People furnishing a small living room or bedroom want one box that plays their discs, a USB stick and the radio through two bookshelf speakers. This is the main unit of such a mini hi-fi: stereo amplifier, CD player, USB player and FM/AM tuner. It stands on an open sideboard, between other things, so width and depth are scarce.

The owner connects bare speaker wires and aerials at the back, and a line source and headphones (3.5 mm plugs) at the front. Fourteen commands each have their own key, and volume has a large knob that turns without end. One hand often holds the disc, so one finger of the other must be enough to open the player. The unit is sold in countries with 120, 220 and 240 V mains. If the voltage has to be set, this is done from outside, but not by accident. Sockets have no earth.

The maker assembles consumer audio on hand lines. It has no paint shop, and its staff cannot align optics.

| Need | Target or limit |
|---|---|
| Volume | 100,000 a year |
| Size, closed, over all projections except the cord | 220 wide, 340 deep, 340 mm high at most |
| Mass | 4.5 kg at most |
| Output, both channels driven | 20 W each into 6 ohm, 1% distortion |
| Duty | an eighth of full power without end, mains 10% high |
| Disc | 120 x 1.2 mm, 15 mm hole; 8 mm finger room all round |
| Force to open or close the player | 10 N at most |
| Playing | no skip when the case is tapped |
| USB type A | 500 mA at 4.75 V or more |
| Openings into the case | 4.5 mm wide at most |
| Mains cord | 40 N pull, 100 times |
| Packed drop | 600 mm |
| Repair | main circuits measurable with one cover off, hand screwdriver only |
| Factory cost | US$60 at most |

## Design

## What the brief asks in volts, watts and newtons

20 W into 6 ohm needs a peak of √(2 × 20 × 6) = 15.5 V. The amplifier's rails must stay several volts above that under load. I choose a transformer of 85 VA with 2 x 19 V. I estimate 27 V a rail at rest and about 20 V in the ripple's trough at full output.

The heat is worse at part power. With rails near 23.6 V, two channels leave 2 × 2 × 23.6² / (π² × 6) = 37.6 W in the amplifier IC.

The transformer weighs 1.5 kg, a third of the mass limit. It governs the floor and the packed drop.

## Fitting a disc and a transformer into one footprint

The disc well is 145 mm wide and 171 mm deep. The transformer is 72 mm wide over its coil.

| Choice | Alternative | Why it loses |
|---|---|---|
| Player above the power parts | Side by side | 145 + 72 = 217 mm, which leaves 3 mm for two 2.5 mm walls |
| | One behind the other | Power parts reach 160 mm forward; 160 + 171 + 79 for the controls = 410 mm |
| Top lid, sprung and damped | Motor-driven drawer | Needs a motor, gears and slides, against the cost aim, and takes a strip of the front |
| Boards on edge along the sides | Main board flat across the middle | Its solder side would face down, out of reach with one cover off |
| Mains transformer | Switching mains supply | Lighter, and needs no voltage selector, but puts its full power's switching noise beside an AM tuner; the mass limit allows the transformer |
| Moulded case on a steel tray | Painted steel case | There is no paint shop |

The result is a tower 200 mm wide. The transformer and heat sink stand on the tray, and the fan is screwed to the back panel. The main board is upright behind the left panel and the power board behind the right. The CD drive hangs under the top panel.

## Getting 38 W out

The heat sink has eight fins, 30 mm long and 100 mm high: 8 × 2 × 30 × 100 = 48,000 mm². In still air, at 8 W/m²K, they would run 37.6 / (0.048 × 8) = 98 K above the room. That is too hot, so an 80 mm fan sits 11 mm behind the fins.

Air enters through 44 floor slots of 3 x 16 mm, seven of them under the gaps between the fins, and through 32 slots in each side panel. It leaves by a grille of 4 mm rings with about 1,950 mm² open.

The IC's bare tab is at the negative rail. A 0.25 mm pad and a bush insulate it from the sink.

## A floor that carries 1.5 kg

The tray is 1 mm galvanised steel. A moulded floor would creep under a warm transformer. Three beads, 3 mm deep, run across the tray and carry the load towards its side walls. Pilot holes are drawn into collars 0.9 mm high, which nearly doubles the thread in the sheet.

## One finger on the lid

The lid turns on two 3 mm pins at the rear. Pressing the round mark near its front corner works a push-push latch.

- **Spring:** 2.6 N mm a degree, wound 95° when shut, gives 247 N mm. I estimate the lid's weight at 77 N mm. At 75° open, 20° of winding still gives 52 N mm, against 77 × cos 75° = 20 N mm.
- **Closing:** (247 − 77) / 144.5 mm = 1.2 N at the mark, plus the damper and the latch.
- **Damper:** its 20 N mm acts through 54 teeth on 16, so the lid feels 68 N mm.

A 9 mm skirt and diagonal ribs keep the shut lid flat between spring and latch.

## Keeping the laser steady

The CD drive is bought aligned, since the line cannot align optics. It floats on four hollow rubber insulators with 0.8 mm walls. Their screws bottom on posts, so the rubber stays free. I estimate a natural frequency of 37 Hz. A magnet in a loose clamp under the lid holds the disc on the turntable.

## Mains without an earth

The unit is meant to be double insulated, and the plastic parts near the mains are flame-rated. The distances from the mains to the tray and the secondary side must still be worked out on the boards' layout, and the insulation tested at high voltage. The flat cord is 3.2 mm thick. Two teeth squeeze it to 2.9 mm and bend it over a 1 mm ridge. The retainer that bears them also reaches down over the tray's rear edge and has a shelf under the cord, since the cord's notch and the gap beside it would otherwise lie open next to the mains. The voltage selector's slider lies 3 mm below the back's surface, in a well, out of a stray hand's way. The well is still 12.7 mm wide there, though, so a 12 mm test finger reaches the slider: the well must be narrowed or get a cover.

## Fourteen keys from one moulding

All the keys hang by thin arms on one frame held by two screws. Each stem crosses 0.5 mm of free play and then 0.25 mm of switch travel. The knob sits on an encoder, which has no end stop.

## Pieces, materials and tools

At a 45 s cycle, one cavity needs 100,000 × 45 / 3600 = 1,250 hours a year, of the 250 × 8 = 2,000 in one shift, so single-cavity tools are enough for the large mouldings.

| Pieces | Material | Process | What it asks |
|---|---|---|---|
| Chassis, amplifier bracket | galvanised steel DX51D, 1 mm | progressive die | 1 mm bend radius, reliefs, edges coined blunt |
| Back, side, top and front panels | ABS V0 | injection moulding, slides where needed | 2.5 mm walls, 1.4 mm ribs, draft |
| Board support, cord retainer | ABS V0 | injection moulding | straight pull |
| CD lid | ABS | injection moulding with slides | teeth, pin holes and striker window in reach of slides |
| Display window | PC | injection moulding, polished | hidden gate, 0.6 mm room for its vestige |
| Lower trim, rings | ABS | injection moulding | barbs of 0.7 mm |
| Knob, key set, clamp, clamp holder, pick-up cover, post | ABS | injection moulding | no thick lumps; knob and keys hollow from behind |
| Insulators | rubber | compression moulding | must strip off a core |
| Foot pads | rubber, 6 mm | steel-rule die | one thickness |
| Heat sink | aluminium 6063-T6 | extruded, sawn, drilled | one section with screw ports |
| Lid spring | spring steel, 1.3 mm | coiled | legs bent wider than they sit |
| Eight boards | FR4, 1.6 mm | etched, placed, soldered | clear rings under screws, test pads on the main board's solder side |

Bought parts include the transformer, power IC, jacks, aerial and USB sockets, fan, CD drive, damper, latch, hinge pins, magnet, display, encoder, terminals, selector, cord, cables and screws.

## Building from the tray up

1. Stick the rear feet on the tray. Screw on the amplifier with its sink, then the board support, then the transformer with the power board on its pins.
2. Fit the fan, cord and retainer to the back. Screw the back to the tray and lower in the main board.
3. Build up the front with trims, keys, boards and knob. Slide it onto the tray and screw it from below.
4. Hang the drive in the top panel and add latch, lid, spring, pins and damper. Lower the top, drive its four screws and plug in the cables.
5. Fit the side panels, five screws each.

## Check against the brief

| Target | Verdict |
|---|---|
| Volume | Met for the large mouldings at the assumed cycle; line rate to be tested |
| Size | Met: 200 wide, 307.5 deep from terminal levers to knob, 306 mm high, against 220, 340 and 340 |
| Mass | Estimated at about 4 kg; to be weighed |
| Output | To be tested; the estimated trough leaves 4.5 V above the peak |
| Duty | To be tested; I estimate a 127 °C junction against a limit of 150 °C |
| Disc room | Met: 9.4 mm behind the disc, at the lid's stop; about 12 mm at the sides; 8 mm is asked |
| Lid force | To be tested; the spring takes 1.2 N, the damper's and latch's shares are open |
| Tapping | To be tested |
| USB | To be tested. At its plain setting the socket's supply would give an estimated 4.86 V typically, but 4.72 V with every tolerance at its end, which misses. It is therefore set 0.05 V higher, for 4.72 + 0.05 = 4.77 V. That is an estimate with 0.02 V to spare, so it must be measured at the socket at 500 mA, and the unloaded top end has to be worked out against USB's 5.25 V |
| Openings | Met: the slots at the tray's edges and the windows in the back are 4 mm wide, under the limit of 4.5; 5 and 6 mm would miss. The cord's notch is 7 mm wide and the gap beside it, between back and tray, 5.5 mm, so the cord retainer closes both from inside. From its shelf to the notch's top is 7.2 mm, of which the cord takes 3.2, so 4 mm stays open at most; 2 mm stays open beside the shelf. The aerial and USB openings, 7.5 and 10 mm, are filled by their sockets, with at most 0.3 and 2.5 mm left at a side. The aerial socket's face, 7 x 10.4 mm, must be confirmed with its maker before the back's tool is cut |
| Cord pull | To be tested |
| Packed drop | To be tested |
| Repair | Met for the main board: five screws free the left panel and bare its solder side. The amplifier board stands behind it, out of reach, so the main board's solder side has test pads for the amplifier's rails, inputs and outputs and the transformer's secondaries. **Missed** for the mains side of the power board, which needs the right panel off; may it stay there, we ask the buyer |
| Cost | Not costed: quotes and line times must be added up against US$60 before release; the bought drive, self-coloured plastic, bare galvanised tray, single key moulding and snap-on trims serve it |

Other weak spots:

- A lasting worst-case sine with the mains 10% high would take the IC's junction to an estimated 162 °C, past its limit of 150 °C. Only the IC's own thermal cut-out bounds it. This stays open: the heat sink must grow, or the main board limit the lasting output.
- The main board feeds the fan whenever it feeds the amplifier. If the fan fails, only the same cut-out protects the IC. The board must therefore mute the amplifier when the sink overheats; the sensor for that isn't in the model yet.
- Raw tray edges could cut a technician who reaches in. The die coins them blunt, which may cost it a station.
- The cord drawn has a flat two-blade plug (NEMA 1-15). For countries with other sockets the line fits a flat cord of the same size with their plug.
- The CD board's pin connections and filter values must be confirmed with the chip makers before boards are ordered.

design.py (build123d, millimetres) builds the pieces and their assembly, and ends with product, the parts list, where each made piece names the folder of its shop programs. Its other words: bodies: what moves as one, the first standing still; joins: how the copies of a body hold; joints: a tree, each at 0 in the pose drawn; after: joints that move first; holds_by: the pair that keeps a setting, or hand, or load; stops: copies that meet at the end of a range; couples: gears, screws, belts and cables; springs: their two ends; cables: drawn only; order: each copy with the way it comes from, and how far; show: about six seconds of the product at work; beside: lies by the product; limbs: a latch, tab or flap that bends as part of its piece; yearly: how many are made in a year; spec: the ratings, loads, sizes and flows of such a product. Part 1 of 3:

FILE: design.py
"""The back is at y = 0; case pieces share the middle of its foot as their origin."""

from functools import cache
from math import acos, cos, degrees, radians, sin, tan

from build123d import *


# Case
HALF, BASE, TOP, SEAM = 100, 6, 306, 215
WALL, RIB, GAP, DRAFT, CORNER = 2.5, 1.4, 0.3, 0.6, 5
INSIDE, CEILING, FRAME = HALF - WALL, TOP - WALL, HALF - 2 * WALL
CLEAR, PILOT, BOSS = 3.4, 2.3, 6  # for 2.9 tapping screws
SMALL_CLEAR, SMALL_PILOT, SMALL_BOSS = 3, 2.1, 5.2  # for 2.6 tapping screws
FINE_CLEAR, FINE_PILOT = 2.5, 1.75  # for 2.2 tapping screws
SNAP_PLAY, COLLAR = 0.15, 0.9  # room behind a barb; height of the collar round a pilot hole in sheet
SIDE_SCREWS = [(30, 21), (175, 21), (30, 295), (175, 295)]  # the lower rear hole stays empty
FLANGE_X, FLANGE_EDGE, LOBE_EDGE = 90.5, 91, 85
FLANGE_SCREWS, FLANGE_PINS = (20.5, 127.5), (224.5, 294.5)
LIP_Z, TOP_SCREWS, TRAY_SCREWS = 293, [(-60, 297.5), (60, 297.5)], [(-40, 18.5), (40, 18.5)]
SIDE_RIBS_Y, SIDE_RIBS_Z = range(25, 196, 34), range(40, 281, 40)
TONGUE_X, TONGUE_REACH, TONGUE_HIGH = 97.2, 7, 25

# Back panel: rectangles are (x0, x1, z0, z1)
LABELS = [(-35, 35, 234, 287), (-44.5, 44.5, 174, 219), (-26.5, 26.5, 136, 164), (-80, -43, 43, 145), (42.5, 88, 27, 164)]
FRAMES = [(-29.5, 29.5, 257, 279), (-29.5, 29.5, 278, 284), (-20, 20, 204, 212), (-20, 20, 197, 205), (-24, 24, 138.5, 161.5), (-21.5, 21.5, 141.5, 158.5)]
SIGN_X, SIGN_Z, SIGN_SIDE, RELIEF = 29.5, 197, 17, 0.4
PIPS = [(-41.5, 261), (41.5, 261), (-49.5, 197), (49.5, 197), (-32, 150), (32, 150), (-49.5, 151.5), (-73.5, 36), (73.5, 169.5), (73.5, 19.5)]
BACK_WINDOWS = [(-80, -76, 150.5, 163), (73, 77, 191, 199)]
AERIAL_WINDOW, CORD_NOTCH, SELECTOR_WELL = (77.7, 85.2, 145, 156), (-77, -70, BASE - 1, 21), (-72.5, -59, 51.5, 84)
TERMINAL_X, TERMINAL_Z, TERMINAL_W, TERMINAL_H, TERMINAL_PITCH = 65.5, 60, 30, 25, 35
TERMINAL_SCREWS = [(TERMINAL_X, TERMINAL_Z + s * TERMINAL_PITCH / 2) for s in (-1, 1)]
LEVER_X, LEVER_Y, LEVER_Z = 9.5, -3, 6.2
FAN_Z, FAN_SIZE, FAN_DEEP, FAN_PITCH, FAN_Y = 71.5, 80, 25, 71.5, 2 * WALL
FAN_SCREWS, FAN_PINS = ([(s * FAN_PITCH / 2, FAN_Z + s * k * FAN_PITCH / 2) for s in (-1, 1)] for k in (1, -1))
GRILLE, GRILLE_SLOT, SPOKE, SPOKE_ANGLE = [(22.5, 4), (28.5, 4), (34.5, 8)], 4, 3, 67.5  # (radius, spokes)
SELECTOR_X, SELECTOR_Z, SELECTOR_DEEP, SELECTOR_STEP, SELECTOR_SIZE = -66, 68, 6, 6, (14, 34)
CORD_X, CORD_D, CORD_T = -73.5, 4, 3.2  # H03VVH2-F flat cord, 3.2 x 5.2, drawn round
RETAINER_Y, RETAINER_Z, RETAINER_T, TOOTH_PITCH, RIDGE, CORD_SQUEEZE = 10, 26, 3.5, 8, 1, 0.3
RETAINER_SCREWS = [(CORD_X + s * 7, RETAINER_Z) for s in (-1, 1)]
CORD_SHELF = (CORD_X - 8, CORD_X + 10.5, 12, 14)  # on the retainer, under the cord
MAIN_FORKS, POWER_FORKS, FORK_GRIP = (112, 176), (38, 98), 3
BACK_RIBS_X, BACK_RIBS_Z, BACK_FLANGE_Y, BACK_FLANGE_Z = (-66, -22, 22, 66), (170, 200, 230, 260, 288), 12, 47

# Chassis tray
SHEET, BEND_R, TRAY_Z, TRAY_REAR, TRAY_FRONT, TRAY_LIP, LIP_HALF = 1, 1, 9, 8, 213, 232, 84
FLOOR = TRAY_Z + SHEET
TRAY_WALL_Z, TRAY_RELIEF_Z, LEDGE_Z, LEDGE_X, EAR_Z = 30, 17.5, 21, 88, 32
HIGH_WALLS, LEDGE, EARS = [(TRAY_REAR, 36, 34), (158, TRAY_FRONT, TRAY_WALL_Z)], (52, 133), [(38, 50), (135, 156)]
REAR_WALL, REAR_WALL_Z = (-61, 84), 28
CLAW, CLAW_D, CLAW_H = (206, 22), 4, 0.6
CLAW_WINDOW = (CLAW[0] - CLAW_D / 2 - GAP, CLAW[0] + 5, CLAW[1] - 3, CLAW[1] + 3)
REAR_FEET, FRONT_FEET, PAD, PAD_R, DIMPLE = [(-74, 24), (74, 24)], [(-84, 232), (84, 232)], (16, 10), 2, (20, 14)
FRONT_SCREWS = [(-65, 224), (0, 224), (65, 224)]
TRAY_SLOT = (3, 16)
TRAY_VENTS = [(x, y) for y in (95, 149.5) for x in range(8, 73, 8)] + [(x, 190) for x in range(-72, 73, 8)]
BEADS = [((0, y), (160, wide)) for y, wide in [(79, 5), (122, 26), (170, 12)]]
EMBOSSES = [(at, DIMPLE) for at in REAR_FEET] + BEADS
EDGE_SLOTS, EDGE_SLOT_X, EDGE_SLOT_Z = [(39, 53), (136, 150)], 91, 11.5

# Power and amplifier
CORE_X, CORE_Y, CORE_STACK, CORE_WIDE, CORE_HIGH, COIL = -37, 122, 42, 76, 64, 15
CORE_CLEAR, CORE_FOOT, CORE_SCREWS = 4.5, 1.2, [(CORE_X + a * 28, CORE_Y + b * 32) for a in (-1, 1) for b in (-1, 1)]
CORE_PINS = [(CORE_Y + s * 19, z) for s in (-1, 1) for z in range(38, 71, 8)]  # primary at the rear, secondary at the front
SINK_X, SINK_Y, SINK_BASE, SINK_HIGH, FINS, FIN_PITCH, FIN_LONG = 6, 75, 4, 100, 8, 12, 30
SINK_VENTS = [(SINK_X + (k - FINS / 2) * FIN_PITCH, SINK_Y - SINK_BASE - FIN_LONG / 2) for k in range(1, FINS)]  # in the tray, under the gaps between the fins
SINK_PORTS = [(SINK_VENTS[k][0], SINK_Y - SINK_BASE - 1) for k in (0, -1)]
IC_SCREW, BRACKET_SCREW, BRACKET_END, BRACKET_WIDE = (SINK_X + FIN_PITCH, 60), (SINK_X + 2 * FIN_PITCH, 100), 108, 12
IC_PAD, IC_PAD_T, IC_TAB, IC_HOLE, BUSH_FLANGE = 24, 0.25, 1.6, 3.7, 1  # TO-220-15; its tab is at the negative rail
IC_Y = SINK_Y + IC_PAD_T
SUPPORT_Y, SUPPORT_SCREW = 46, (-68, 46)

# Top panel and lid
SKIRT_Z, SKIRT_REAR, SKIRT_WINDOWS, SKIRT_NOTCHES = 290, 13, [(35, 50, 295.5, 301.5), (121, 135, 295.5, 301.5)], (145, 161)
SKIRT_HOLE, TAB_SCREW, TOP_CLAWS, CLAW_WIDE = (152, 297), (208, 294), (-30, 30), 12
SKIRT_PADS, PAD_DEEP = [*SIDE_SCREWS[2:], TAB_SCREW], 7.5
WELL_HALF, WELL_REAR, WELL_FRONT, WELL_Z, WELL_R, BEVEL = 72.5, 33.5, 204.5, 284, 5, 2.5
HINGE_Y, HINGE_Z, BARREL, LID_GAP, LID_SKIRT, LID_OPEN = 41, 298.5, 6.5, 1, 9, 75
LID_HALF, LID_TOP = WELL_HALF - LID_GAP, HINGE_Z + BARREL
MARK, MARK_D = (-55.5, 185.5), 16
LID_RIB, LID_RIB_PITCH, LID_RIB_COUNT, THRUST_X, THRUST_WIDE = 5, 34, 8, LID_HALF + 0.05, 9  # thrust pads leave the lid 0.2 a side
PIN_D, PIN_HOLE, PIN_LONG, EAR_X, HEEL, HEEL_HALF = 3, 2.97, 26, 49.5, 11, 48
EAR_FOOT, SPRING_PASS = HINGE_Z - BARREL, HINGE_Z - 4  # ears and skirts reach over 2 d from the pin; the rear wall ends higher, for the spring's leg
STOP_Y = HINGE_Y + HEEL * sin(radians(LID_OPEN)) - (BARREL - WALL) * cos(radians(LID_OPEN))
MODULE, SECTOR_TEETH, PINION_TEETH, MESH_ANGLE, SECTOR_SPAN = 1, 54, 16, -55, 14
MESH = Vector(HINGE_Y, HINGE_Z) + Vector(MODULE * (SECTOR_TEETH + PINION_TEETH) / 2, 0).rotate(Axis.Z, MESH_ANGLE)
DAMPER_X, DAMPER_TILT, DAMPER_PITCH = 60, 25, 25
DAMPER_SCREWS = [tuple(MESH + Vector(s * DAMPER_PITCH / 2, 0).rotate(Axis.Z, DAMPER_TILT))[:2] for s in (-1, 1)]
WIRE, COIL_R, COIL_PITCH, COIL_TURNS, SPRING_LEG, SPRING_X, SPRING_FREE = 1.3, 2.7, 1.35, 10, 30, -68, 95
LATCH_SIZE, LATCH_TOP, STRIKER, STRIKER_Z, STRIKER_LEAD, HOOK_Z = (13, 18), 295, (8, 2), 287, (1.3, 2.5), 290
HOOK_GRIP, HOOK_TRAVEL, HOOK_TAIL, HOOK_HIGH, STRIKER_WINDOW = 3.5, 4.2, 4, 4, (4, 5.5)  # the hook runs right through the striker
LID_PUSH, LID_RESTS = 0.6, (85, 190)  # degrees that the shut lid goes down to work the latch; y of the ribs under its skirt
SINKS_BY = tan(radians(LID_PUSH))

# CD drive
DISC_Y, DISC_Z, DISC_D, DISC_HOLE, DISC_T = 122, 288.5, 120, 15, 1.2  # IEC 60908 disc
DECK_Z, DECK_T, DECK_HALF, DECK_REAR, DECK_FRONT, MOTOR_D, MOTOR_LONG = 270, 1.2, 44, 49, 141, 24.4, 12.5
MOUNTS = [(x, y) for y in (56, 134) for x in (-37, 37)]
MOUNT_D, MOUNT_WAIST, MOUNT_BORE, MOUNT_HIGH, MOUNT_WALL, POST_D = 12, 9, 5, 11, 0.8, 5.2
MOUNT_Z, MOUNT_NECK = DECK_Z + (DECK_T - MOUNT_HIGH) / 2, MOUNT_WAIST - 2 * MOUNT_WALL
LENS_IN, LENS_OUT, SLED_MOTOR, LIMIT_AT, POST_AT = 23, 58, (24, 104), (-15, 116), (-20, 62)
COVER_HALF, COVER_REAR, COVER_FRONT, COVER_WALL, COVER_CLAWS = 27, 53, 139, 1.5, (68, 122)
HOLDER_Z, HOLDER_T, HOLDER_SCREWS = 293.5, 2, [(-27, DISC_Y), (27, DISC_Y)]
CLAMP_D, CLAMP_FLANGE, CLAMP_WALL, CLAMP_WEB, CLAMP_HIGH, MAGNET_D, MAGNET_T = 30, 38, 1.4, 3, 8.2, 8, 2.5  # pulls with about 1.5 N; IEC 60908 asks 1 to 2
HUB_TOP, HUB_HIGH = 4.5, 2.6  # the turntable's cone above the disc

# Front panel: the plan is (x, y), side outlines are (y, z)
BED_Y, BED_HALF, TOP_SLOPE = 250, 70, 8
PILLAR = [(99.7, 237), (96, 247), (73, 253), (BED_HALF, 253), (BED_HALF, BED_Y)]
BAND_TOP, BAND_CREST, BAND_FOOT = [(246, 239), (259, 224)], 268.5, [(263, 119), (240, 103)]
CHEEK_PLAN, CHEEK_SIDE = [(99.8, 232), (89, 270)], [(226, 110), (238, 102), (280, 100), (280, 242), (243, 240), (226, 222)]
KNOB_Z, PODIUM_Y, PODIUM_D, KNOB_RIM, KNOB_SEAT = 168, 269, 106, 4, 6
KNOB_D, KNOB_FLANGE, KNOB_FACE, KNOB_STEM, SHAFT_D, SHAFT_TEETH, SHAFT_END = 59, 71, 294, 255, 6, 18, 266  # 6 mm split encoder shaft with 18 teeth
OUTER_RING, INNER_RING, RING_WALL, RING_ARM = (52, 42.5, 5, 7), (42, 36.5, 7.5, 9.5), 1.6, 7  # radii and heights, outside and inside
WINDOW_Z, WINDOW_REAR, WINDOW_SLOPE, WINDOW_R, TRIM_TOP = 225, 222, 4, 10, 106
COVER_EDGE, COVER_CROWN, SKIN = 254, 261, 2
GATE_ROOM = 0.6  # under the window, whose gate leaves a vestige of up to 0.5
ARM_T, ARM_WIDE, BARB, CATCH_Y, WINDOW_ARMS, TRIM_ARMS = 1.2, 8, 0.7, 245, (240, 288), (20, 88)
DISPLAY_Z, DISPLAY, EYES, USB_Z, JACK_X, JACKS = 266, (68, 22), [(-50, 266), (50, 266)], 34, 84, (31, 55)
FRONT_TABS, TAB_REAR = [(285, 301), (11, 32)], 199
GUIDES, GUIDE_X, SHELVES = [(238, 204), (172, 213), (94, 204), (82, 204), (277, 197)], 89.5, (76, 92)  # (z, rear end)

# Keys: rectangles are (x0, x1, z0, z1) on one side
KEY_Y, KEY_ARM, KEY_WALL, KEY_PROUD, KEY_PLAY, SPINE, STEM_X = 250, 1.8, 1.8, 1.2, 0.5, (8, 14), 70
INNER_KEY, OUTER_KEY = (36, 61, 211.5, 220.5), (62.2, 86, 211.5, 220.5)
SMALL_KEYS = [(53, 79, 199, 207), (53, 79, 129, 137)]
FAN_KEYS, FAN_KEY_RADII = [(40, 90, z - 8.9, z + 8.9) for z in (KNOB_Z - 19, KNOB_Z, KNOB_Z + 19)], (56, 84)
KEYS = [INNER_KEY, OUTER_KEY, *SMALL_KEYS, *FAN_KEYS]
STEMS = [({INNER_KEY: 48, OUTER_KEY: 79}.get(k, STEM_X), (k[2] + k[3]) / 2) for k in KEYS]
KEY_SCREWS, RAIL_Z, KEY_STROKE, SPINE_SPAN = [(0, KNOB_Z - 28), (0, KNOB_Z + 28)], 209.2, 0.75, (127, 220)

# Boards: the place of the parts' face, the outline and the screw holes
PCB, SWITCH_HIGH, SWITCH_TRAVEL = 1.6, 5, 0.25
MAIN_X, MAIN_SCREWS = 85, [(44, 27), (141, 27)]
MAIN_EDGE = [(5.5, 22), (169, 22), (169, 36.5), (192.5, 36.5), (192.5, 136), (185, 136), (177.5, 142.5), (55, 142.5), (55, 151), (63.5, 151), (63.5, 185.5), (5.5, 185.5)]
POWER_X, POWER_EDGE = -80, [(10, 32), (172, 32), (172, 85), (156, 85), (156, 128), (30, 128), (10, 105)]
SWITCH_AT, SAFETY_SLOT = (110, 116), (110.6, 112, 111, 121)  # between the mains switch's live and control pins
AMP_X, AMP_SCREWS, AMP_EDGE = 38, [(BRACKET_END, BRACKET_SCREW[1])], [(SINK_Y + 1, 28), (130, 28), (130, 108), (SINK_Y + 1, 108)]
PANEL_Y, PANEL_SCREWS = 241.6, [(s * x, z) for x, z in [(36, 177.5), (71, 120), (78, 232), (78, 280)] for s in (-1, 1)]
PANEL_EDGE = [(s * x, z) for s in (1, -1) for x, z in [(48, 145), (65, 126), (65, 115), (88, 115), (88, 294)][::s]]
PANEL_WINDOW, ENCODER_LUGS, LUG_HOLE = (41, 59, 236, 252), [(-5.6, KNOB_Z), (5.6, KNOB_Z)], 2.6
PANEL_HOLES, USB_HOLES, TOOLING_HOLE = [(35.5, 211), (40.5, 208), (37.5, 226), (40, 175), (-2.5, 153.5)], [(-22.5, 98), (-17.5, 163)], 2
USB_Y, USB_SCREWS, USB_EDGE = 228, [(-17.5, 158), (-17.5, 99)], [(-48, 95), (0, 95), (0, 166), (-48, 166)]
PILOT_DEEP, LONG_BOSSES = 15, [(PANEL_Y, PANEL_SCREWS[0]), (PANEL_Y, PANEL_SCREWS[1]), (USB_Y + PCB, USB_SCREWS[0])]
PORT_Y, PORT_PILOT_Y = 245, 252.5  # the socket's mouth lies 2 behind the trim's face
PORT_SCREWS, PORT_EDGE = [(-17, USB_Z), (17, USB_Z)], [(-23, 18), (23, 18), (23, 56), (-23, 56)]
JACK_Y, JACK_SCREWS, JACK_EDGE = 233, [(76, 20), (76, 66)], [(71, 15), (92, 15), (92, 71), (71, 71)]
CD_Z, CD_EDGE = DECK_Z - MOTOR_LONG - PCB, [(-30, 52), (30, 52), (30, 66), (40, 66), (40, 122), (20, 138), (-30, 138)]
TO_LEFT, TO_RIGHT, TO_FRONT, TO_REAR, UP, DOWN = (1, 0, 0), (-1, 0, 0), (0, 1, 0), (0, -1, 0), (0, 0, 1), (0, 0, -1)


def facing(point, way, x_dir=None):
    return Plane(origin=point, x_dir=x_dir, z_dir=way)


BOARDS = {
    "main": facing((MAIN_X + PCB, 0, 0), TO_RIGHT, TO_REAR),
    "power": facing((POWER_X - PCB, 0, 0), TO_LEFT, TO_FRONT),
    "amp": facing((AMP_X + PCB, 0, 0), TO_RIGHT, TO_REAR),
    "panel": facing((0, PANEL_Y - PCB, 0), TO_FRONT, TO_RIGHT),
    "usb": facing((0, USB_Y + PCB, 0), TO_REAR, TO_LEFT),
    "port": facing((0, PORT_Y - PCB, 0), TO_FRONT, TO_RIGHT),
    "jack": facing((0, JACK_Y - PCB, 0), TO_FRONT, TO_RIGHT),
    "cd": facing((0, 0, CD_Z + PCB), DOWN, TO_RIGHT),
}

# Flat cables: cores, pitch, the socket at each end (z is the way the cable leaves), and (point, way across) between them
FLAT_T, SOCKET_T, SOCKET_HIGH, SOCKET_GRIP = 0.3, 4, 6, 4
FLATS = {
    "panel": (25, 1.25, facing((25, PANEL_Y + SOCKET_T / 2, 153), DOWN, TO_LEFT), facing((MAIN_X, 181, 105), TO_RIGHT, UP),
              [((25, 241, 119), TO_LEFT), ((26, 222, 106), TO_LEFT), ((29, 194, 106), (1, 0, 0.6)), ((48, 178, 106), (0.2, 0.2, 1))]),
    "usb": (21, 1, facing((-25, PANEL_Y - PCB, 171), TO_REAR, TO_LEFT), facing((-25, USB_Y, 150), TO_REAR, TO_LEFT),
            [((-25, 219, 170), TO_LEFT), ((-25, 210, 160), TO_LEFT)]),
    "cd": (21, 1, facing((-43, USB_Y, 129), TO_REAR, UP), facing((-25, 108, CD_Z), DOWN, TO_FRONT),
           [((-43, 196, 129), UP), ((-48, 174, 133), (0, 0.2, 1)), ((-56, 150, 160), (0, 0.7, 0.7)), ((-34, 114, 215), (0, 1, 0.2))]),
    "jack": (9, 1.25, facing((88, JACK_Y - PCB, 43), TO_REAR, UP), facing((MAIN_X, 185, 51), TO_RIGHT, UP),
             [((86, 211, 50), UP), ((74, 200, 55), UP), ((68, 191, 53), UP)]),
}

# Harness headers: board and place on it
HEADERS = {
    "mains": ("power", (44, 96)), "secondary": ("power", (164, 58)), "supply": ("main", (118, 75)), "rails": ("main", (52, 118)),
    "signal": ("main", (112, 132)), "fan": ("main", (26, 124)), "amp rails": ("amp", (120, 88)), "amp signal": ("amp", (120, 70)),
    "lid": ("panel", (-72, 256)), "usb": ("usb", (-32, 102)), "service": ("usb", (-7, 142)), "port": ("port", (0, 50)), "pick-up": ("cd", (8, 60)),
}
PLUG_AT, PLUG_T, PLUG_FACE, BLADE_PITCH = (-125, -43), 14, -22, 12.7  # NEMA 1-15 plug

CUT, KEEP = Mode.SUBTRACT, Mode.INTERSECT
LOW = (Align.CENTER, Align.CENTER, Align.MIN)


# Features along an axis, from start to end. They narrow by the draft; places are (y, z) along x, (x, z) along y, (x, y) along z.
def level(axis, at):
    return {"x": Plane.YZ.offset(at), "y": Plane.XZ.offset(-at), "z": Plane.XY.offset(at)}[axis]


def grow(sketch, axis, start, end, draft=0, mode=Mode.ADD):
    plane = level(axis, start)
    if (end > start) == (axis == "y"):
        plane, sketch = Plane(plane.origin, plane.x_dir, -plane.z_dir), sketch.mirror(Plane.XZ)
    extrude((plane * sketch).faces(), amount=abs(end - start), dir=plane.z_dir, taper=draft, mode=mode)


def boxes(rectangles, r=0, more=0):
    with BuildSketch() as s:
        for a0, a1, b0, b1 in rectangles:
            with Locations(((a0 + a1) / 2, (b0 + b1) / 2)):
                size = abs(a1 - a0) + 2 * more, abs(b1 - b0) + 2 * more
                RectangleRounded(*size, r) if r else Rectangle(*size)
    return s.sketch

def outline(points, r=0, more=0):
    with BuildSketch() as s:
        Polygon(*points, align=None)
        if r:
            fillet(s.vertices(), r)
        if more:
            offset(amount=more, kind=Kind.INTERSECTION, mode=Mode.REPLACE)
    return s.sketch


def blocks(axis, start, end, rectangles, draft=0, mode=Mode.ADD, r=0):
    grow(boxes(rectangles, r), axis, start, end, draft, mode)


def rounds(axis, start, end, d, places, draft=0, mode=Mode.ADD):
    with BuildSketch() as s:
        with Locations(*places):
            Circle(d / 2)
    grow(s.sketch, axis, start, end, draft, mode)


def turned(points):
    """Revolves (radius, z) about the z axis."""
    revolve((Plane.XZ * outline(points)).faces(), Axis.Z)


def about(place, wide, high):
    return place[0] - wide / 2, place[0] + wide / 2, place[1] - high / 2, place[1] + high / 2


def both(items):
    """Places or rectangles on both sides of the middle."""
    return [(s * p[0], p[1]) if len(p) == 2 else (s * p[0], s * p[1], *p[2:]) for p in items for s in (-1, 1)]


def symmetric(points):
    return [*points, *[(-a, b) for a, b in reversed(points)]]

def flange_outline(more=0):
    """The lobed strip at the back that a side panel's flange covers."""
    edge = [(LOBE_EDGE, BASE - 5), (LOBE_EDGE, FLANGE_SCREWS[0] + 8.5), (FLANGE_EDGE, FLANGE_SCREWS[0] + 17)]
    for z in (FLANGE_SCREWS[1], FLANGE_PINS[0]):
        edge += [(FLANGE_EDGE, z - 8), (LOBE_EDGE, z - 4), (LOBE_EDGE, z + 4), (FLANGE_EDGE, z + 11)]
    edge += [(FLANGE_EDGE, LIP_Z - 5), (LOBE_EDGE, LIP_Z - 1), (LOBE_EDGE, TOP + 5)]
    return outline([*edge, (HALF + 5, TOP + 5), (HALF + 5, BASE - 5)][::-1], more=more)


def back_field(more, top):
    """The part of the back panel between the two flanges."""
    with BuildSketch() as s:
        add(boxes([(-HALF, HALF, BASE, top)]))
        add([flange_outline(more), flange_outline(more).mirror(Plane.YZ)], mode=CUT)
    return s.sketch


def make_back_panel():
    edge, step = INSIDE - GAP, 2 * WALL
    with BuildPart() as p:
        blocks("y", WALL, step, [(-edge, edge, BASE, CEILING - GAP)])
        blocks("y", step, BACK_FLANGE_Y, both([(FRAME + GAP, edge, BACK_FLANGE_Z, CEILING - GAP)]), DRAFT)
        fillet(p.edges().filter_by(Axis.Z).group_by(Axis.Y)[0], WALL - 0.2)
        grow(back_field(GAP + WALL, LIP_Z - GAP - WALL), "y", WALL, step, mode=CUT)
        grow(back_field(GAP, LIP_Z - GAP), "y", 0, WALL)
        # label fields, their raised frames and the pips that guard them
        blocks("y", 0, RELIEF, LABELS, mode=CUT)
        with BuildSketch(mode=Mode.PRIVATE) as frames:
            for frame in FRAMES:
                add(boxes([frame]))
                add(boxes([frame], more=-1), mode=CUT)
            with Locations(*both([(SIGN_X, SIGN_Z)])):
                sign = Triangle(a=SIGN_SIDE, b=SIGN_SIDE, c=SIGN_SIDE, align=(Align.CENTER, Align.MIN))
            add([offset(f, -1, kind=Kind.INTERSECTION, mode=Mode.PRIVATE) for f in sign.faces()], mode=CUT)
        grow(frames.sketch, "y", RELIEF, 0)
        rounds("y", 0, -2, 3, PIPS)
        # seats for the side, top, tray, fan and retainer screws
        rounds("y", WALL, 0, 3, both([(FLANGE_X, z) for z in FLANGE_PINS]))
        screwed = both([(FLANGE_X, z) for z in FLANGE_SCREWS]) + TOP_SCREWS
        rounds("y", step, BACK_FLANGE_Y, BOSS, screwed, DRAFT)
        rounds("y", WALL, RETAINER_Y, BOSS, RETAINER_SCREWS, DRAFT)
        rounds("y", WALL, BACK_FLANGE_Y, PILOT, screwed + RETAINER_SCREWS, mode=CUT)
        rounds("y", WALL, step, 13, TRAY_SCREWS + FAN_SCREWS + FAN_PINS)
        rounds("y", 0, WALL, 9.5, TRAY_SCREWS + FAN_SCREWS + FAN_PINS, mode=CUT)
        rounds("y", step, step + 3, 4, FAN_PINS)
        rounds("y", 0, step, 5.4, FAN_SCREWS, mode=CUT)
        rounds("y", 0, step, 4.3, [(0, TRAY_SCREWS[0][1])], mode=CUT)
        rounds("y", 0, step, CLEAR, TRAY_SCREWS + TERMINAL_SCREWS, mode=CUT)
        # the forks that hold the boards' edges, the ledges that take the push on the selector, the ridge under the cord, and stiffening ribs
        for x, y, heights in ((MAIN_X + PCB / 2, MAIN_EDGE[0][0], MAIN_FORKS), (POWER_X - PCB / 2, POWER_EDGE[0][0], POWER_FORKS)):
            blocks("y", WALL, y + FORK_GRIP, [about((x + s * (PCB + 0.15), z), RIB, 6) for z in heights for s in (-1, 1)], DRAFT)
        blocks("y", WALL, SELECTOR_DEEP + 2 + FORK_GRIP, [about((SELECTOR_X, SELECTOR_Z + s * (SELECTOR_SIZE[1] + RIB + GAP) / 2), SELECTOR_SIZE[0], RIB) for s in (-1, 1)], DRAFT)
        blocks("y", WALL, WALL + RIDGE, [about((CORD_X, RETAINER_Z), 10, RIB)])
        blocks("y", WALL, WALL + 3, [(x - RIB / 2, x + RIB / 2, BACK_RIBS_Z[0], BACK_RIBS_Z[-1]) for x in BACK_RIBS_X] + [(BACK_RIBS_X[0], BACK_RIBS_X[-1], z - RIB / 2, z + RIB / 2) for z in BACK_RIBS_Z])
        # well of the voltage selector
        grow(boxes([SELECTOR_WELL], more=2), "y", WALL, SELECTOR_DEEP + 2, 3)
        blocks("y", 0, SELECTOR_DEEP, [SELECTOR_WELL], 8, CUT)
        blocks("y", 0, SELECTOR_DEEP + 2, [about((SELECTOR_X, SELECTOR_Z), 5.6, 2 * SELECTOR_STEP + 6)], mode=CUT)
        # openings and the fan grille
        blocks("y", 0, step, [*BACK_WINDOWS, AERIAL_WINDOW, CORD_NOTCH, about((TERMINAL_X, TERMINAL_Z), TERMINAL_W + 2 * GAP, TERMINAL_H + 2 * GAP)], mode=CUT)
        for radius, spokes in GRILLE:
            with BuildSketch(mode=Mode.PRIVATE) as slots:
                Circle(radius + GRILLE_SLOT / 2)
                Circle(radius - GRILLE_SLOT / 2, mode=CUT)
                with PolarLocations(radius, spokes, SPOKE_ANGLE):
                    Rectangle(2 * GRILLE_SLOT, SPOKE, mode=CUT)
            grow(Pos(0, FAN_Z) * slots.sketch, "y", 0, WALL, mode=CUT)
    return p.part


@cache
def make_left_panel():
    lean = (INSIDE - LOBE_EDGE) * tan(radians(DRAFT))
    with BuildPart() as p:
        with BuildSketch(level("z", BASE)) as section:
            Polygon((HALF, 0), (HALF, SEAM - GAP), (INSIDE, SEAM - GAP), (INSIDE, WALL), (LOBE_EDGE, WALL - lean), (LOBE_EDGE, 0), align=None)
            fillet(section.vertices().sort_by_distance((HALF, 0, 0))[0], CORNER)
            fillet(section.vertices().sort_by_distance((INSIDE, WALL, 0))[0], WALL - 0.5)
        extrude(amount=CEILING - GAP - BASE)
        grow(flange_outline(), "y", 0, SEAM, mode=KEEP)
        rounds("y", 0, WALL, CLEAR, [(FLANGE_X, z) for z in FLANGE_SCREWS + FLANGE_PINS], mode=CUT)
        # ribs, front tongues, screw dimples and vents
        ribs = [(y - RIB / 2, y + RIB / 2, SIDE_RIBS_Z[0], SIDE_RIBS_Z[-1]) for y in SIDE_RIBS_Y] + [(SIDE_RIBS_Y[0], SIDE_RIBS_Y[-1], z - RIB / 2, z + RIB / 2) for z in SIDE_RIBS_Z]
        blocks("x", INSIDE, FRAME + GAP, [*ribs, (SIDE_RIBS_Y[0], SIDE_RIBS_Y[-1], BASE, BASE + RIB)])
        blocks("x", TONGUE_X, FRAME + GAP, [(SEAM - WALL, SEAM + TONGUE_REACH, z - 10, z + TONGUE_HIGH) for z, _ in GUIDES[:3]])
        blocks("x", INSIDE, TONGUE_X, [(SEAM - WALL, SEAM - GAP, z - 10, z + TONGUE_HIGH) for z, _ in GUIDES[:3]])
        rounds("x", INSIDE, FRAME, 12, SIDE_SCREWS[1:])
        rounds("x", HALF, INSIDE, 8, SIDE_SCREWS[1:], mode=CUT)
        rounds("x", HALF, FRAME, CLEAR, SIDE_SCREWS[1:], mode=CUT)
        blocks("x", HALF, INSIDE, [about((y + k, z), 3, 14) for y in SIDE_RIBS_Y[:4] for k in (6.5, 13.5, 20.5, 27.5) for z in (251, 269)], mode=CUT, r=1.4)
    return p.part


def make_right_panel():
    return make_left_panel().mirror(Plane.YZ)


def strip(axis, start, end, points):
    """Sheet bent along a middle line."""
    with BuildSketch() as s:
        with BuildLine():
            FilletPolyline(*points, radius=BEND_R + SHEET / 2)
        trace(line_width=SHEET)
    grow(s.sketch, axis, start, end)


def collars(axis, face, way, places):
    rounds(axis, face, face + way * COLLAR, PILOT + SHEET, places)
    rounds(axis, face - way * SHEET, face + way * COLLAR, PILOT, places, mode=CUT)


def make_chassis():
    x, z, ledge, ear = FRAME - SHEET / 2, TRAY_Z + SHEET / 2, LEDGE_Z - SHEET / 2, MAIN_X - SHEET / 2
    rear = 2 * WALL + SHEET / 2
    with BuildPart() as p:
        strip("y", TRAY_REAR, TRAY_FRONT, [(-x, TRAY_WALL_Z), (-x, z), (x, z), (x, TRAY_RELIEF_Z)])
        strip("x", *REAR_WALL, [(TRAY_REAR, z), (rear, z), (rear, REAR_WALL_Z)])
        strip("y", *LEDGE, [(x, TRAY_RELIEF_Z), (x, ledge), (LEDGE_X, ledge)])
        for span in EARS:
            strip("y", *span, [(x, TRAY_RELIEF_Z), (x, ledge), (ear, ledge), (ear, EAR_Z)])
        blocks("x", FRAME - SHEET, FRAME, [(y0, y1, TRAY_RELIEF_Z, high) for y0, y1, high in HIGH_WALLS])
        blocks("z", TRAY_Z, FLOOR, [(-LIP_HALF, LIP_HALF, TRAY_FRONT, TRAY_LIP)])
        blocks("z", TRAY_Z, EDGE_SLOT_Z, both([(EDGE_SLOT_X, FRAME, *span) for span in EDGE_SLOTS]), mode=CUT)
        # beads, and dimples for the rear feet
        deep = TRAY_Z - BASE
        dimples = [about(at, long + 2 * deep, wide + 2 * deep) for at, (long, wide) in EMBOSSES]
        blocks("z", TRAY_Z, BASE, dimples, 45, r=deep + 2)
        blocks("z", FLOOR, BASE + SHEET, dimples, 45, CUT, r=deep + 2)
        for s in (-1, 1):
            rounds("x", s * FRAME, s * (FRAME + CLAW_H), CLAW_D, [CLAW])
            rounds("x", s * (FRAME - SHEET), s * (FRAME - SHEET + CLAW_H), CLAW_D, [CLAW], mode=CUT)
            collars("x", s * (FRAME - SHEET), -s, SIDE_SCREWS[:2])
        collars("x", MAIN_X - SHEET, -1, MAIN_SCREWS)
        collars("y", 2 * WALL + SHEET, 1, TRAY_SCREWS)
        collars("z", FLOOR, 1, FRONT_SCREWS)
        rounds("z", TRAY_Z, FLOOR, CORE_CLEAR, CORE_SCREWS, mode=CUT)
        rounds("z", TRAY_Z, FLOOR, CLEAR, SINK_PORTS + [SUPPORT_SCREW], mode=CUT)
        with BuildSketch(level("z", TRAY_Z)):
            with Locations(*TRAY_VENTS, *SINK_VENTS):
                SlotOverall(*TRAY_SLOT[::-1], rotation=90)
        extrude(amount=SHEET, mode=CUT)
    return p.part


def make_foot():
    with BuildPart() as p:
        blocks("z", 0, BASE, [about((0, 0), *PAD)], r=PAD_R)
    return p.part


def sink_section():
    root, half = SINK_Y - SINK_BASE, (FINS - 1) * FIN_PITCH / 2
    with BuildSketch() as s:
        add(boxes([(SINK_X - half - 1.3, SINK_X + half + 1.3, root, SINK_Y)]))
        with Locations((SINK_X, root)), GridLocations(FIN_PITCH, 0, FINS, 1):
            Polygon((-1.3, 0), (-0.8, -FIN_LONG), (0.8, -FIN_LONG), (1.3, 0), align=None)
        with Locations(*SINK_PORTS):
            Circle(3)
        fillet(s.vertices(), 0.5)
        with Locations(*SINK_PORTS):
            Circle(PILOT / 2, mode=CUT)
            Rectangle(1.2, 4, align=(Align.CENTER, Align.MAX), mode=CUT)
    return s.sketch


def make_heat_sink():
    with BuildPart() as p:
        grow(sink_section(), "z", FLOOR, FLOOR + SINK_HIGH)
        rounds("y", SINK_Y, SINK_Y - SINK_BASE, PILOT, [IC_SCREW, BRACKET_SCREW], mode=CUT)
    return p.part


def make_amp_bracket():
    x, z = BRACKET_SCREW
    with BuildPart() as p:
        strip("z", z - BRACKET_WIDE / 2, z + BRACKET_WIDE / 2, [(x - BRACKET_WIDE / 2, SINK_Y + SHEET / 2), (AMP_X - SHEET / 2, SINK_Y + SHEET / 2), (AMP_X - SHEET / 2, BRACKET_END + BRACKET_WIDE / 2)])
        rounds("y", SINK_Y, SINK_Y + SHEET, CLEAR, [BRACKET_SCREW], mode=CUT)
        collars("x", AMP_X - SHEET, -1, AMP_SCREWS)
    return p.part


def make_board_support():
    x, seat = POWER_X - PCB / 2, POWER_EDGE[0][1]
    with BuildPart() as p:
        blocks("z", FLOOR, FLOOR + WALL, [(x - 7, SUPPORT_SCREW[0] + 5, SUPPORT_Y - 6, SUPPORT_Y + 6)], r=2)
        blocks("z", FLOOR + WALL, seat + 6, [about((x, SUPPORT_Y), 11, 3)], DRAFT)
        blocks("z", FLOOR + WALL, seat - 2, [about((x, SUPPORT_Y), 2, 10)], DRAFT)
        blocks("z", seat + 6, seat, [about((x, SUPPORT_Y), PCB + 0.4, 6)], DRAFT, CUT)
        rounds("z", FLOOR + WALL, FLOOR + 10, BOSS + 0.3, [SUPPORT_SCREW], DRAFT)
        rounds("z", FLOOR + 10, FLOOR, PILOT + 0.1, [SUPPORT_SCREW], DRAFT, CUT)
    return p.part


def make_cord_retainer():
    """A bridge whose two teeth squeeze the flat cord by a tenth and bend it over the back panel's ridge.
    Its foot and shelf close the cord's notch and the gap between back and tray."""
    with BuildPart() as p:
        blocks("y", RETAINER_Y + RETAINER_T, RETAINER_Y, [(CORD_X - 11, CORD_X + 11, FLOOR + GAP, RETAINER_Z + (TOOTH_PITCH + 3) / 2)], DRAFT, r=2)
        blocks("y", RETAINER_Y, WALL + 1.5, [CORD_SHELF], DRAFT)
        blocks("y", RETAINER_Y, WALL + CORD_T - CORD_SQUEEZE, [about((CORD_X, RETAINER_Z + s * TOOTH_PITCH / 2), 7, 2) for s in (-1, 1)], DRAFT)
        rounds("y", RETAINER_Y, RETAINER_Y + RETAINER_T, CLEAR, RETAINER_SCREWS, DRAFT, CUT)
    return p.part


def well_plan(more, rear):
    with BuildSketch() as s:
        add(boxes([(-WELL_HALF - more, WELL_HALF + more, WELL_REAR - rear, WELL_FRONT + more)]))
        fillet(s.vertices().group_by(Axis.Y)[-1], WELL_R + more)
        fillet(s.vertices().group_by(Axis.Y)[0], 1.5 + more)
    return s.sketch


def well(more):
    """The room of the disc well, grown by more."""
    with BuildPart() as p:
        grow(well_plan(more, more), "z", TOP, WELL_Z - more, DRAFT)
    return p.part


def sector_gap():
    """The slot in the well's rear wall and floor through which the lid's sector swings."""
    with BuildPart() as p:
        blocks("z", WELL_Z - WALL, CEILING - 0.5, [(LID_HALF - WALL - 1, WELL_HALF + 0.1, WELL_REAR - 5, WELL_REAR + 3)], DRAFT)
        blocks("z", WELL_Z - WALL, WELL_Z + 0.5, [(LID_HALF - WALL - 1, WELL_HALF + 0.1, WELL_REAR - 5, HINGE_Y + 30)], DRAFT)
    return p.part


def skirt_cores(side):
    """The pilot holes in a skirt's screw pads, and the pockets that core the pads out."""
    with BuildPart() as p:
        rounds("x", side * FRAME, side * (FRAME - PAD_DEEP), PILOT, SKIRT_PADS)
        blocks("x", side * FRAME, side * (FRAME - PAD_DEEP + 1.5), [about((y, CEILING - 3), 2.5, 3.5) for y, _ in SKIRT_PADS], DRAFT)
    return p.part

def make_top_panel():
    under, skirt = WELL_Z - WALL, FRAME - WALL
    with BuildPart() as p:
        with BuildSketch(level("z", CEILING)) as plate:
            add(boxes([(-HALF, HALF, 0, SEAM - GAP)]))
            fillet(plate.vertices().group_by(Axis.Y)[0], CORNER)
        extrude(amount=WALL)
        add(well(WALL))
        add(well(0), mode=CUT)
        grow(well_plan(BEVEL, 0.5), "z", TOP, TOP - BEVEL * 0.6, 60, CUT)
        # rear lip and side skirts
        grow(outline([(0, CEILING), (0, LIP_Z), (WALL - 0.12, LIP_Z), (WALL, CEILING)]), "x", GAP - LOBE_EDGE, LOBE_EDGE - GAP)
        rounds("y", 0, WALL, CLEAR, TOP_SCREWS, mode=CUT)
        rounds("y", 0, 0.6, 7.5, TOP_SCREWS, mode=CUT)
        for s in (-1, 1):
            grow(outline([(s * FRAME, CEILING), (s * FRAME, SKIRT_Z), (s * (skirt + 0.15), SKIRT_Z), (s * skirt, CEILING)]), "y", SKIRT_REAR, SEAM - 1)
            blocks("z", CEILING, SKIRT_Z + 1, [(s * (FRAME - PAD_DEEP), s * (FRAME - 1), y - BOSS / 2, y + BOSS / 2) for y, _ in SKIRT_PADS], DRAFT)
            add(skirt_cores(s), mode=CUT)
            blocks("x", s * FRAME, s * skirt, SKIRT_WINDOWS + [about((y, SKIRT_Z), 2, 6) for y in SKIRT_NOTCHES], mode=CUT)
            rounds("x", s * FRAME, s * skirt, CLEAR, [SKIRT_HOLE], mode=CUT)
            blocks("z", WELL_Z, HINGE_Z + 4, [(s * THRUST_X, s * (WELL_HALF + 1), HINGE_Y - THRUST_WIDE / 2, HINGE_Y + THRUST_WIDE / 2)], DRAFT)
            rounds("x", s * LID_HALF, s * (WELL_HALF + WALL), PIN_D + 0.2, [(HINGE_Y, HINGE_Z)], mode=CUT)
        # claws under the front panel, the lid's stop and rests, seats of the drive, damper and latch
        blocks("z", CEILING, CEILING - 3, [about((x, SEAM - GAP - 1), CLAW_WIDE, 2) for x in TOP_CLAWS])
        blocks("z", CEILING - 1, CEILING - 3, [about((x, SEAM + 1), CLAW_WIDE, 6) for x in TOP_CLAWS])
        blocks("z", WELL_Z, HINGE_Z - 5.5, [(-HEEL_HALF, HEEL_HALF, STOP_Y - 0.08, STOP_Y + 2)] + [(x - 0.9, x + 0.9, STOP_Y + 1, STOP_Y + 9) for x in (-45, -34, 34, 45)], DRAFT)
        blocks("z", WELL_Z, under, [(-COVER_HALF - 1.5, COVER_HALF + 1.5, COVER_REAR + 1, COVER_FRONT + 1.5), about(MARK, *[size + GAP for size in LATCH_SIZE])], mode=CUT)
        for y in LID_RESTS:
            blocks("z", WELL_Z, LID_TOP - LID_SKIRT - (y - HINGE_Y) * SINKS_BY - GAP, both([(LID_HALF - WALL - 1, WELL_HALF + 1, y - 0.9, y + 0.9)]), DRAFT)
        add(sector_gap(), mode=CUT)
        rounds("z", under, MOUNT_Z, POST_D, MOUNTS, DRAFT)
        blocks("z", under, MOUNT_Z + MOUNT_HIGH, [about(m, *size) for m in MOUNTS for size in ((10, RIB), (RIB, 10))], DRAFT)
        blocks("z", under, MOUNT_Z + MOUNT_HIGH - 2 * MOUNT_WALL, [about(m, *size) for m in MOUNTS for size in ((MOUNT_NECK + GAP, RIB - 0.1), (RIB - 0.1, MOUNT_NECK + GAP))], DRAFT)
        rounds("z", MOUNT_Z, under - 4, SMALL_PILOT, MOUNTS, DRAFT, CUT)
        grow(outline([(DAMPER_X, under), (DAMPER_X, MESH.Y - 10), (DAMPER_X - WALL, MESH.Y - 10), (DAMPER_X - WALL - GAP, under)]), "y", MESH.X - 17, MESH.X + 17)
        for y, z in DAMPER_SCREWS:
            blocks("z", under, z - 3, [(DAMPER_X - 5.4, DAMPER_X - 1, y - 2.5, y + 2.5)], DRAFT)
        for s in (-1, 1):
            blocks("z", MESH.Y - 10, under, [about((DAMPER_X - 2, MESH.X + s * 18), 8, 4)], DRAFT, CUT)
        rounds("x", DAMPER_X, DAMPER_X - 6, FINE_PILOT, DAMPER_SCREWS, mode=CUT)
    return p.part


def teeth(count, taken, turn):
    """The outline of involute teeth at 20 degrees, the first one at the angle turn."""
    pitch = MODULE * count / 2
    base, root, tip = pitch * cos(radians(20)), pitch - 1.25 * MODULE, pitch + MODULE
    roll = lambda r: degrees(tan(a := acos(min(base / r, 1))) - a)
    flank = [(r, 90 / count - degrees(0.06 * MODULE / pitch) + roll(pitch) - roll(r)) for r in (max(base, root), pitch, tip)]
    with BuildSketch() as tooth:
        with BuildLine():
            up, down = (ThreePointArc(*[Vector(r, 0).rotate(Axis.Z, s * a) for r, a in flank]) for s in (-1, 1))
            Line(up @ 1, down @ 1)
            Polyline(up @ 0, (0, 0), down @ 0)
        make_face()
    with BuildSketch() as s:
        Circle(root)
        with PolarLocations(0, taken, turn, 360 * taken / count):
            add(tooth.sketch)
    return s.sketch


def lid_body(inset):
    r = BARREL - inset
    with BuildPart() as p:
        with BuildSketch(mode=Mode.PRIVATE) as side:
            add(outline([(HINGE_Y - r, LID_TOP - inset), (HINGE_Y - r - 0.2, HINGE_Z - HEEL), (WELL_FRONT, HINGE_Z - HEEL), (WELL_FRONT, LID_TOP - inset)]))
            fillet(side.vertices().sort_by_distance((HINGE_Y - r, LID_TOP, 0))[0], r)
        grow(side.sketch, "x", -HALF, HALF)
        blocks("z", HINGE_Z - HEEL, LID_TOP, [(inset - LID_HALF, LID_HALF - inset, 0, WELL_FRONT - LID_GAP - inset)], DRAFT, KEEP, r=WELL_R - LID_GAP - inset)
    return p.part


def sector_blank():
    """The slab that the sector's teeth are cut from; its inner face has draft."""
    with BuildPart() as p:
        grow(outline([(LID_HALF - WALL, LID_TOP - LID_SKIRT), (LID_HALF - WALL + 0.35, HINGE_Z - 30), (LID_HALF - GAP, HINGE_Z - 30), (LID_HALF - GAP, LID_TOP - LID_SKIRT)]), "y", HINGE_Y - 30, HINGE_Y + 30)
    return p.part


def lid_ribs():
    root, tip, ring = LID_TOP - WALL, LID_TOP - WALL - LID_RIB, 2 * HOLDER_SCREWS[1][0]
    edge, rear, guide, leg_end = LID_HALF - WALL / 2, HINGE_Y + BARREL + 5.5, SPRING_X + 2, HINGE_Y + SPRING_LEG + 7
    with BuildPart() as p:
        for angle in (-45, 45):
            with BuildSketch(mode=Mode.PRIVATE) as bars:
                with Locations((0, DISC_Y)), GridLocations(LID_RIB_PITCH, 0, LID_RIB_COUNT, 1):
                    Rectangle(RIB, 3 * HALF, rotation=angle)
            grow(bars.sketch, "z", root, tip, DRAFT)
        rounds("z", root, tip, ring + RIB, [(0, DISC_Y)], DRAFT)
        rounds("z", tip, root, ring - RIB + 0.1, [(0, DISC_Y)], DRAFT, CUT)
        blocks("z", root, tip, [(-edge, edge, rear + RIB / 2, WELL_FRONT - LID_GAP - WALL / 2)], DRAFT, KEEP, r=WELL_R)
        blocks("z", tip, root, [(-HALF, guide + RIB / 2, 0, leg_end)], DRAFT, CUT)
        blocks("z", root, tip, [(guide, edge, rear, rear + RIB), (guide, guide + RIB, rear, leg_end)], DRAFT)
    return p.part


def make_lid():
    hinge, step, rim = (HINGE_Y, HINGE_Z), 360 / SECTOR_TEETH, LID_TOP - LID_SKIRT
    first = MESH_ANGLE - (SECTOR_SPAN - 2) * step
    with BuildPart() as sector:
        grow(Pos(hinge) * teeth(SECTOR_TEETH, SECTOR_SPAN, first), "x", LID_HALF - WALL, LID_HALF)
        ends = [Vector(60, 0).rotate(Axis.Z, a) for a in (first - step / 2, first + (SECTOR_SPAN - 0.5) * step)]
        grow(Pos(hinge) * outline([(-4, -1), *ends, (4, -1)]), "x", LID_HALF - WALL, LID_HALF, mode=KEEP)
        add(sector_blank(), mode=KEEP)
    with BuildPart() as ears:
        blocks("z", LID_TOP, EAR_FOOT, both([(EAR_X, EAR_X + 3, HINGE_Y - 5, HINGE_Y + BARREL)]), DRAFT)
        add(lid_body(WALL / 2), mode=KEEP)
    with BuildPart() as p:
        add(lid_body(0))
        add(lid_body(WALL), mode=CUT)
        blocks("y", HINGE_Y + BARREL, SEAM, [(-HALF, HALF, 0, rim)], mode=CUT)
        blocks("y", 0, HINGE_Y + BARREL, both([(HEEL_HALF, LID_HALF - WALL, 0, SPRING_PASS), (HEEL_HALF, HALF, 0, EAR_FOOT)]), mode=CUT)
        rounds("z", LID_TOP, LID_TOP - RELIEF, MARK_D, [MARK], mode=CUT)
        # hinge ears, sector, ribs, tapered striker and the bosses of the clamp holder
        add([ears.part, sector.part])
        rounds("x", -HALF, HALF, PIN_HOLE, [hinge], mode=CUT)
        add(lid_ribs())
        blocks("z", LID_TOP - WALL, STRIKER_Z, [about(MARK, *STRIKER)], DRAFT)
        for s in (-1, 1):
            x = MARK[0] + s * STRIKER[0] / 2
            grow(outline([(x, STRIKER_Z), (x, STRIKER_Z + STRIKER_LEAD[1]), (x - s * STRIKER_LEAD[0], STRIKER_Z)]), "y", MARK[1] - 2, MARK[1] + 2, mode=CUT)
        blocks("y", MARK[1] - 2, MARK[1] + 2, [about((MARK[0], HOOK_Z + STRIKER_WINDOW[1] / 2), *STRIKER_WINDOW)], mode=CUT)
        rounds("z", LID_TOP - WALL, HOLDER_Z + HOLDER_T, SMALL_BOSS, HOLDER_SCREWS, DRAFT)
        rounds("z", HOLDER_Z, LID_TOP - WALL, SMALL_PILOT, HOLDER_SCREWS, mode=CUT)
    return p.part


def spring_legs():
    """The rise of the leg under the lid and the fall of the leg on the floor, in degrees."""
    reach = (SPRING_LEG**2 + COIL_R**2) ** 0.5
    lead = degrees(acos(SPRING_LEG / reach))
    return [90 - degrees(acos(high / reach)) - lead for high in (BARREL - WALL - WIRE / 2, HINGE_Z - WELL_Z - WIRE / 2)]


def spring_angle():
    return 360 * COIL_TURNS + 180 - sum(spring_legs())


def make_lid_spring():
    """Along z, with x toward the front and y up; 2.6 N mm a degree; the close coils are drawn as a ring"""
    rise, fall = spring_legs()
    long = COIL_PITCH * spring_angle() / 360
    with BuildPart() as p:
        with BuildSketch(Plane.XZ):
            with Locations((COIL_R, long / 2)):
                SlotOverall(long + WIRE, WIRE, rotation=90)
        revolve()
        for angle, side, z in ((rise, 1, 0), (-fall, -1, long)):
            with Locations(Rot(0, 0, angle) * Pos(0, side * COIL_R, z) * Rot(0, 90, 0)):
                Cylinder(WIRE / 2 - 0.01, SPRING_LEG, align=LOW)
    return p.part


def make_clamp():
    r, t, seat = CLAMP_D / 2, CLAMP_WALL, MAGNET_D / 2 + 0.15
    on_hub = lambda z: DISC_HOLE / 2 + 0.2 - z * (DISC_HOLE / 2 - HUB_TOP) / HUB_HIGH
    cone = [(on_hub(CLAMP_WEB), CLAMP_WEB), (on_hub(1), 1), (on_hub(1) + 1, 1), (on_hub(1) + 1.1, CLAMP_WEB)]  # centres the clamp on the turntable
    with BuildPart() as p:
        turned([(0, CLAMP_WEB), *cone, (r - t - 0.1, CLAMP_WEB), (r - t, 0), (r, 0), (r + 0.15, CLAMP_HIGH - t), (CLAMP_FLANGE / 2, CLAMP_HIGH - t), (CLAMP_FLANGE / 2, CLAMP_HIGH),
                (r - t + 0.1, CLAMP_HIGH), (r - t, CLAMP_WEB + t), (seat + t, CLAMP_WEB + t), (seat + t, CLAMP_WEB + t + MAGNET_T), (seat, CLAMP_WEB + t + MAGNET_T), (seat, CLAMP_WEB + t), (0, CLAMP_WEB + t)])
    return p.part


def make_clamp_holder():
    with BuildPart() as p:
        with BuildSketch():
            Circle(CLAMP_FLANGE / 2 + 3)
            SlotCenterToCenter(2 * HOLDER_SCREWS[1][0], 10)
            Circle(CLAMP_D / 2 + 1, mode=CUT)
        extrude(amount=HOLDER_T)
        rounds("z", 0, HOLDER_T, SMALL_CLEAR, [(x, 0) for x, _ in HOLDER_SCREWS], mode=CUT)
    return p.part


def make_insulator():
    """Two hollow bulbs of 40 Shore A. Only the ends touch the post, the narrow one at the screw; the waist floats round it."""
    waist, bulb = MOUNT_WAIST / 2, (MOUNT_HIGH - DECK_T) / 2
    bulge = MOUNT_D / 2 - waist
    r = (bulge**2 + bulb**2 / 4) / (2 * bulge)
    with BuildPart() as p:
        with BuildSketch(Plane.XZ):
            for inset, mode in ((0, Mode.ADD), (MOUNT_WALL, CUT)):
                with Locations(*[(MOUNT_D / 2 - r, z) for z in (bulb / 2, MOUNT_HIGH - bulb / 2)]):
                    Circle(r - inset, mode=mode)
                add(boxes([(0, waist - inset, 0, MOUNT_HIGH)]), mode=mode)
            add(boxes([(MOUNT_BORE / 2, waist, 0, MOUNT_WALL)]))
            add(boxes([(MOUNT_BORE / 2, MOUNT_D, 0, MOUNT_HIGH)]), mode=KEEP)
        revolve()
    return p.part


def cover_body(inset):
    with BuildPart() as p:
        blocks("z", DECK_Z + DECK_T, WELL_Z - inset, [(inset - COVER_HALF, COVER_HALF - inset, COVER_REAR + 2 + inset, COVER_FRONT - inset)], DRAFT, r=4 - inset)
    return p.part


def make_pickup_cover():
    catch = DECK_Z - SNAP_PLAY
    with BuildPart() as p:
        add(cover_body(0))
        add(cover_body(COVER_WALL), mode=CUT)
        rounds("z", WELL_Z - COVER_WALL, WELL_Z, CLAMP_D + 1, [(0, DISC_Y)], mode=CUT)
        blocks("z", WELL_Z - COVER_WALL, WELL_Z, [(-7, 7, DISC_Y - LENS_OUT - 6, DISC_Y)], mode=CUT, r=3)
        for y in COVER_CLAWS:
            blocks("z", DECK_Z + DECK_T, WELL_Z - 3, [about((0, y + s * 3.8), 2 * HALF, 1.6) for s in (-1, 1)], DRAFT, CUT)
            for s in (-1, 1):
                x, inner = s * COVER_HALF, s * (COVER_HALF - COVER_WALL)
                grow(outline([(inner, DECK_Z + DECK_T), (inner + s * 0.1, catch - 1.7), (x - s * 0.2, catch - 1.7), (x + s * BARB, catch - 0.4), (x + s * BARB, catch), (x, catch), (x, DECK_Z + DECK_T)]), "y", y - 3, y + 3)
    return p.part


def make_support_post():
    with BuildPart() as p:
        rounds("z", MOTOR_LONG, 0, BOSS, [(0, 0)], DRAFT)
        blocks("z", MOTOR_LONG, MOTOR_LONG - 1.5, [about((0, 0), 8, 8)], r=1)
        for end in (0, MOTOR_LONG):
            rounds("z", end, MOTOR_LONG / 2, FINE_PILOT, [(0, 0)], DRAFT, CUT)
    return p.part
